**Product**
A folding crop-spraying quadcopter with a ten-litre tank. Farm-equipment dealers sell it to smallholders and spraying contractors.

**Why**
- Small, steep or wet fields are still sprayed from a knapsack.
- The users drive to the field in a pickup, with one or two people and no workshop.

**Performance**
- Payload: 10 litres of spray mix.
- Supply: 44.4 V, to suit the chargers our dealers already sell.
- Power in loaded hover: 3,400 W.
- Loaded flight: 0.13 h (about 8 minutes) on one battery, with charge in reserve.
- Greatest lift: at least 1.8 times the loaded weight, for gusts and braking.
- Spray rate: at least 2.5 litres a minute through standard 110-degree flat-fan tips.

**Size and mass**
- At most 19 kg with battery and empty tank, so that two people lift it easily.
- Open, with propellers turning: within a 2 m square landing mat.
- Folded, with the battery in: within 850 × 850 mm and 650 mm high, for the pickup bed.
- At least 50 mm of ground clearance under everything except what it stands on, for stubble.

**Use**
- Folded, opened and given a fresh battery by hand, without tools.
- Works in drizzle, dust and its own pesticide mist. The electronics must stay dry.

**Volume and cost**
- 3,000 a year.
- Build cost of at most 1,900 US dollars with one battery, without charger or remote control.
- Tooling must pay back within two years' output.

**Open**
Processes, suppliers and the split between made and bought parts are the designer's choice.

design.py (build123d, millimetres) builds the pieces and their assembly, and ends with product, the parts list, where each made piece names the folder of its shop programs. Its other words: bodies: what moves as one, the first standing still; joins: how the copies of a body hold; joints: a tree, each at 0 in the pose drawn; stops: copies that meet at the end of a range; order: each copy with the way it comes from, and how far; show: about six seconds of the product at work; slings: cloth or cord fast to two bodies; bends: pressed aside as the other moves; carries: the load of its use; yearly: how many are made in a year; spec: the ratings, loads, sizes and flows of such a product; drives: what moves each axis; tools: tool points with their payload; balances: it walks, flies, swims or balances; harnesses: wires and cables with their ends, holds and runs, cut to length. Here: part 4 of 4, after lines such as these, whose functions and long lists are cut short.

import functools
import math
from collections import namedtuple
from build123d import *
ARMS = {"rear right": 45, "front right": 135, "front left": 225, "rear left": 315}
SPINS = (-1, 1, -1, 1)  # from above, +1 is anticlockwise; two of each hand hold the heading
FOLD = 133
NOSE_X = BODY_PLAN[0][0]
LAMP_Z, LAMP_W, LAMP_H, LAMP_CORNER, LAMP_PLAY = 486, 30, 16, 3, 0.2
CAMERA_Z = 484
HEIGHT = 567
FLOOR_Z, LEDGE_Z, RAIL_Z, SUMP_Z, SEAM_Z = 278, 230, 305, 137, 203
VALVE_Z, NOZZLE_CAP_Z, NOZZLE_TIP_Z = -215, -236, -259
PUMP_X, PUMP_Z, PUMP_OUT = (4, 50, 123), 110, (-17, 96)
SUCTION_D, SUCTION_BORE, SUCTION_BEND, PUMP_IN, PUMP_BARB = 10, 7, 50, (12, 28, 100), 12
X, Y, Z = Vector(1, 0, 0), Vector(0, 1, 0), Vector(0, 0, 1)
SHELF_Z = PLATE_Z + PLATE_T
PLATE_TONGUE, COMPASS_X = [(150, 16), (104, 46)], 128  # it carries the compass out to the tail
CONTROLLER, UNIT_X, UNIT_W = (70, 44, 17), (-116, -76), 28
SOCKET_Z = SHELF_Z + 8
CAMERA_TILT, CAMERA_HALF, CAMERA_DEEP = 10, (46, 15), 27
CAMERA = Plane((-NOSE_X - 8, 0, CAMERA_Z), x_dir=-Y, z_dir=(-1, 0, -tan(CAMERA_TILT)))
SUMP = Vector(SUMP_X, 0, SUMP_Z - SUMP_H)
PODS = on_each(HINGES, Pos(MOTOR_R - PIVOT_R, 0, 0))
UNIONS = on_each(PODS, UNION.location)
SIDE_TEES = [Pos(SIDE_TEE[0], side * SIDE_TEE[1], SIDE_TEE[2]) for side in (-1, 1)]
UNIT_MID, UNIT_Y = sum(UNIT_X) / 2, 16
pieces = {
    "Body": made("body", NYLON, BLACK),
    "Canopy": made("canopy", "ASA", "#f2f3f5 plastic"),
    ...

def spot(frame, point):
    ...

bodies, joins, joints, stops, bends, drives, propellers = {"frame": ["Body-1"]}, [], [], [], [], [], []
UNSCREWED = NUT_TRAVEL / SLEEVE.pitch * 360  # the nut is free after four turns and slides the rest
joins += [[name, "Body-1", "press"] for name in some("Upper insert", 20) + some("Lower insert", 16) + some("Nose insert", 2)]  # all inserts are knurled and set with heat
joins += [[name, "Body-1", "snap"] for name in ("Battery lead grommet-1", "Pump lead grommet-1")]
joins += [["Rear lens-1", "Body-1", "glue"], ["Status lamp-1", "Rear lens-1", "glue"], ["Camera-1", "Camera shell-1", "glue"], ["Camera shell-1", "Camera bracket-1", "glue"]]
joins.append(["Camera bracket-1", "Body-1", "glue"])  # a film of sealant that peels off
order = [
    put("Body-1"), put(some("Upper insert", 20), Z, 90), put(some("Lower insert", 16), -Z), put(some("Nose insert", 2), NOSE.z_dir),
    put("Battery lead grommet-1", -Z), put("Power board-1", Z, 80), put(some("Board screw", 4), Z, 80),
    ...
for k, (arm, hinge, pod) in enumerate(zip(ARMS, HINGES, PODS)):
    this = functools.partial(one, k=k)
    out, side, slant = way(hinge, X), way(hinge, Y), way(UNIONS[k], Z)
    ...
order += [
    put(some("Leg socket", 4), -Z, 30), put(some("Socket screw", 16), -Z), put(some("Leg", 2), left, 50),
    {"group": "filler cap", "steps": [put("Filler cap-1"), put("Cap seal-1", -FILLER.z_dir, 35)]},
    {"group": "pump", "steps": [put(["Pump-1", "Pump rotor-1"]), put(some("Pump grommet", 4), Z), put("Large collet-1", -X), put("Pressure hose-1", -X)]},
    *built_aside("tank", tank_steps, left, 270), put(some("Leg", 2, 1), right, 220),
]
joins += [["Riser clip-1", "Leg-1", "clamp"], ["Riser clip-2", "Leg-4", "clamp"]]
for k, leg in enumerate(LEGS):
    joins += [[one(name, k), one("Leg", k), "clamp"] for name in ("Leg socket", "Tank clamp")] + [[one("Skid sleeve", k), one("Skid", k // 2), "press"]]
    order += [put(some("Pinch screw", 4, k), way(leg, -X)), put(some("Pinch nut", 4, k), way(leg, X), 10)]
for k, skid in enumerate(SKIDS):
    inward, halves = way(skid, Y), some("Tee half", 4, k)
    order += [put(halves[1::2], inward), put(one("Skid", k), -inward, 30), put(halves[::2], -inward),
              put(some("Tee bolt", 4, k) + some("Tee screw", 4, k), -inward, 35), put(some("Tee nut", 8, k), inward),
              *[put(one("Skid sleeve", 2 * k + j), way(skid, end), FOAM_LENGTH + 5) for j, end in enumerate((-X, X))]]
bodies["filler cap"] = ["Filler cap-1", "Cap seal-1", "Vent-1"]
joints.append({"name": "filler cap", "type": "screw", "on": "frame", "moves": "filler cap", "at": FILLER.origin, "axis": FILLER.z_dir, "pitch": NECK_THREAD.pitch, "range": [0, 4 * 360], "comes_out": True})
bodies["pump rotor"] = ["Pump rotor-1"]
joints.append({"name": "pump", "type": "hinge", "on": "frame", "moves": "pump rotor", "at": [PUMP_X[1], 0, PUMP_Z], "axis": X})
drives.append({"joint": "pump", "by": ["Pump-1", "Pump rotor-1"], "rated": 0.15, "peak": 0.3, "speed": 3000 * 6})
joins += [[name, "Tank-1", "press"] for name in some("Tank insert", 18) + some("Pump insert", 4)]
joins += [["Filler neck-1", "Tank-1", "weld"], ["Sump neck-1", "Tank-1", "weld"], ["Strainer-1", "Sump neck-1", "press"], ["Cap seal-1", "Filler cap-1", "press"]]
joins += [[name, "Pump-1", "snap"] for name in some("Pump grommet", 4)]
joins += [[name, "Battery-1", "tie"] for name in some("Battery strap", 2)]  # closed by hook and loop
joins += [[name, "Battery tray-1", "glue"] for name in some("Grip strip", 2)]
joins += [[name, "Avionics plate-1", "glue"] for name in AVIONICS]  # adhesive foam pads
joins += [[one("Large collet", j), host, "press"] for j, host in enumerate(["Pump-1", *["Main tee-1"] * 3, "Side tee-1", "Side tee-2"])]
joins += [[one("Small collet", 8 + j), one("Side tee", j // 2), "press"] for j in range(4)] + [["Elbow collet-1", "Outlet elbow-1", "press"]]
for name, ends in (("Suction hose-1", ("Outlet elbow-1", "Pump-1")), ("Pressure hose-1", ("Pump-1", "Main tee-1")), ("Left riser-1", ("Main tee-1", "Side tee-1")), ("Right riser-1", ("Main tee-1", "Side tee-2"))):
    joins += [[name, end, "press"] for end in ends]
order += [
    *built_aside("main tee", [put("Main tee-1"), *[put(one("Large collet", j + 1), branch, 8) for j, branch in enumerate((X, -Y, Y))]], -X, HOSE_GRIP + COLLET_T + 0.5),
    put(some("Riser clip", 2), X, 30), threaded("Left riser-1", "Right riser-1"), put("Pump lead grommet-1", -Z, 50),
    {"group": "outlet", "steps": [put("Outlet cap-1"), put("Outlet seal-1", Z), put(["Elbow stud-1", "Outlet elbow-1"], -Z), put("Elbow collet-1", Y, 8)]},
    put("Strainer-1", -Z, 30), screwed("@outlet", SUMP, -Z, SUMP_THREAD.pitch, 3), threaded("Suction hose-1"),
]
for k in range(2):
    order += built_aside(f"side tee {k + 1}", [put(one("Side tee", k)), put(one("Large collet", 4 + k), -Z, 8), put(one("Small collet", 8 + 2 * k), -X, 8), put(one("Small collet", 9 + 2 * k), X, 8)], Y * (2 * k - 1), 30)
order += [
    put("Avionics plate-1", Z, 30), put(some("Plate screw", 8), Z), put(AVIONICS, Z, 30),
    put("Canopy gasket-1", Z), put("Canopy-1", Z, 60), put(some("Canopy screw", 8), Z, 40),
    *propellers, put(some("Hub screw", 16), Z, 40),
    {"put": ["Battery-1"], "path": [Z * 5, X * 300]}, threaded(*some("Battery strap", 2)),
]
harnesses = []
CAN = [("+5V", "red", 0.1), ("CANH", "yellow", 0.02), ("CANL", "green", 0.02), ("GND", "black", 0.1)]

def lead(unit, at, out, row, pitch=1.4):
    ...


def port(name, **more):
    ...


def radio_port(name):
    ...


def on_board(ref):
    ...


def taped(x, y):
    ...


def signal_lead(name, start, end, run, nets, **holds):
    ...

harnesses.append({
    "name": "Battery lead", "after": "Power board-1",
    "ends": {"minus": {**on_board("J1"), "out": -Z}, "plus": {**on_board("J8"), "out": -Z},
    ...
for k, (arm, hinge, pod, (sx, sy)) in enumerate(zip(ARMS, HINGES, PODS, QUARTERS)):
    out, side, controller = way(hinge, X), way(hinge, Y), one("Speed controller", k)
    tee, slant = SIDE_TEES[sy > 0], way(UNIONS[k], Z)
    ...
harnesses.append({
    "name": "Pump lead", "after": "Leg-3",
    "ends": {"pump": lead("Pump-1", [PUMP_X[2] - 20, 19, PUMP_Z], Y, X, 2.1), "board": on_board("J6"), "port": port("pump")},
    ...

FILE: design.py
harnesses += [
    {"name": "Regulator lead", "after": "Regulator-1",
     "ends": {"unit": lead("Regulator-1", [UNIT_X[1], -22, SOCKET_Z], X, Y, 2.1), "board": on_board("J7")},
     "runs": [{"via": ["unit", 125, [-48, -30, 513], [-24, -48, 506], [-4, -45, 484], "board"], "cover": "twisted"}],
     "wires": [["GND", "unit.1", "board.1", "AWG20 silicone black", 0.4], ["VREG", "unit.2", "board.2", "AWG20 silicone red", 0.4]]},
    signal_lead("Controller supply", lead("Regulator-1", [UNIT_X[1], -8, SOCKET_Z], X, Y), port("power"), [41],
                [("+5V", "red", 0.8), ("VSENSE", "yellow", 0.01), ("AGND", "grey", 0.01), ("GND", "black", 0.8)]),
    signal_lead("Radio supply", lead("Regulator-1", [UNIT_X[0], -UNIT_Y, SOCKET_Z], -X, Y), radio_port("supply"), [45, [-133, -4, 511]], [("+12V", "red", 0.5), ("GND", "black", 0.5)]),
    signal_lead("Radio lead", lead("Radio receiver-1", [UNIT_X[1], UNIT_Y, SOCKET_Z], X, Y), port("radio"), [41],
                [("SBUS", "white", 0.01), ("TX", "green", 0.01), ("RX", "blue", 0.01), ("GND", "black", 0.01)]),
    signal_lead("Satellite lead", lead("Satellite receiver-1", [COMPASS_X - 20, -6, SHELF_Z + 5], -X, Y), port("satellite", keyed="one bus: either CAN port serves"), [75], CAN),
    signal_lead("Lamp lead", lead("Status lamp-1", [NOSE_X - 9, 0, LAMP_Z], -X, Y), port("lamp", keyed="one bus: either CAN port serves"),
                [100, [146, 14, 489], [142, 32, 500], [126, 32, 509], "plate", 65], CAN, plate=taped(96, 20)),
    signal_lead("Camera lead", lead("Camera-1", CAMERA.offset(CAMERA_DEEP - 14).origin, -CAMERA.z_dir, Y), radio_port("camera"),
                [94, [-NOSE_X, 0, CAMERA_Z], [-148, 6, 488], [-138, 20, 506]], [("+12V", "red", 0.25), ("VIDEO", "yellow", 0.01), ("LIGHT", "white", 0.01), ("GND", "black", 0.25)]),
]


def all_arms(*joint_values):
    return {f"{arm} {joint}": value for arm in ARMS for joint, value in joint_values}


product = {
    "name": "Folding crop-spraying quadcopter, 10 litres",
    "yearly": 3000,
    "pieces": pieces,
    "bodies": bodies,
    "joins": joins,
    "joints": joints,
    "stops": stops,
    "bends": bends,
    "slings": [["Tether-1", "frame", "filler cap"]],
    "drives": drives,
    "balances": True,
    "tools": [{"on": "Tank-1", "at": [0, 0, SEAM_Z], "payload_kg": 10}],
    "carries": [{"on": ["Tank-1"], "newtons": 100}],
    "harnesses": harnesses,
    "order": order,
    "show": [
        {"light": True, "seconds": 0.3},
        {"move": {"pump": 1800, **{f"{arm} rotor": 1800 * spin for arm, spin in zip(ARMS, SPINS)}}, "seconds": 3, "steady": True},
        {"move": all_arms(("lock", UNSCREWED), ("blade 1", 90), ("blade 2", -90)), "seconds": 1.2},
        {"move": all_arms(("fold", FOLD)), "seconds": 2},
    ],
    "spec": {
        "grams": 17000, "size": [None, None, HEIGHT], "volts": 44.4, "watts": 3400, "run_hours": 0.13,
        "loads": [{"on": "Motor base-1", "newtons": 150, "way": Z, "at": PODS[0].position}],
        "flows": [
            {"of": "water", "bar": 0.1, "in": SUMP + Z * 40, "out": PUMP_IN, "bore": 2},
            {"of": "water", "bar": 4.8, "in": [PUMP_X[0], *PUMP_OUT], "out": SIDE_TEES[0].position, "bore": 3},
            {"of": "water", "bar": 4.8, "in": UNIONS[0].position, "out": spot(PODS[0], Z * (NOZZLE_TIP_Z + 5)), "bore": 2},
        ],
    },
}
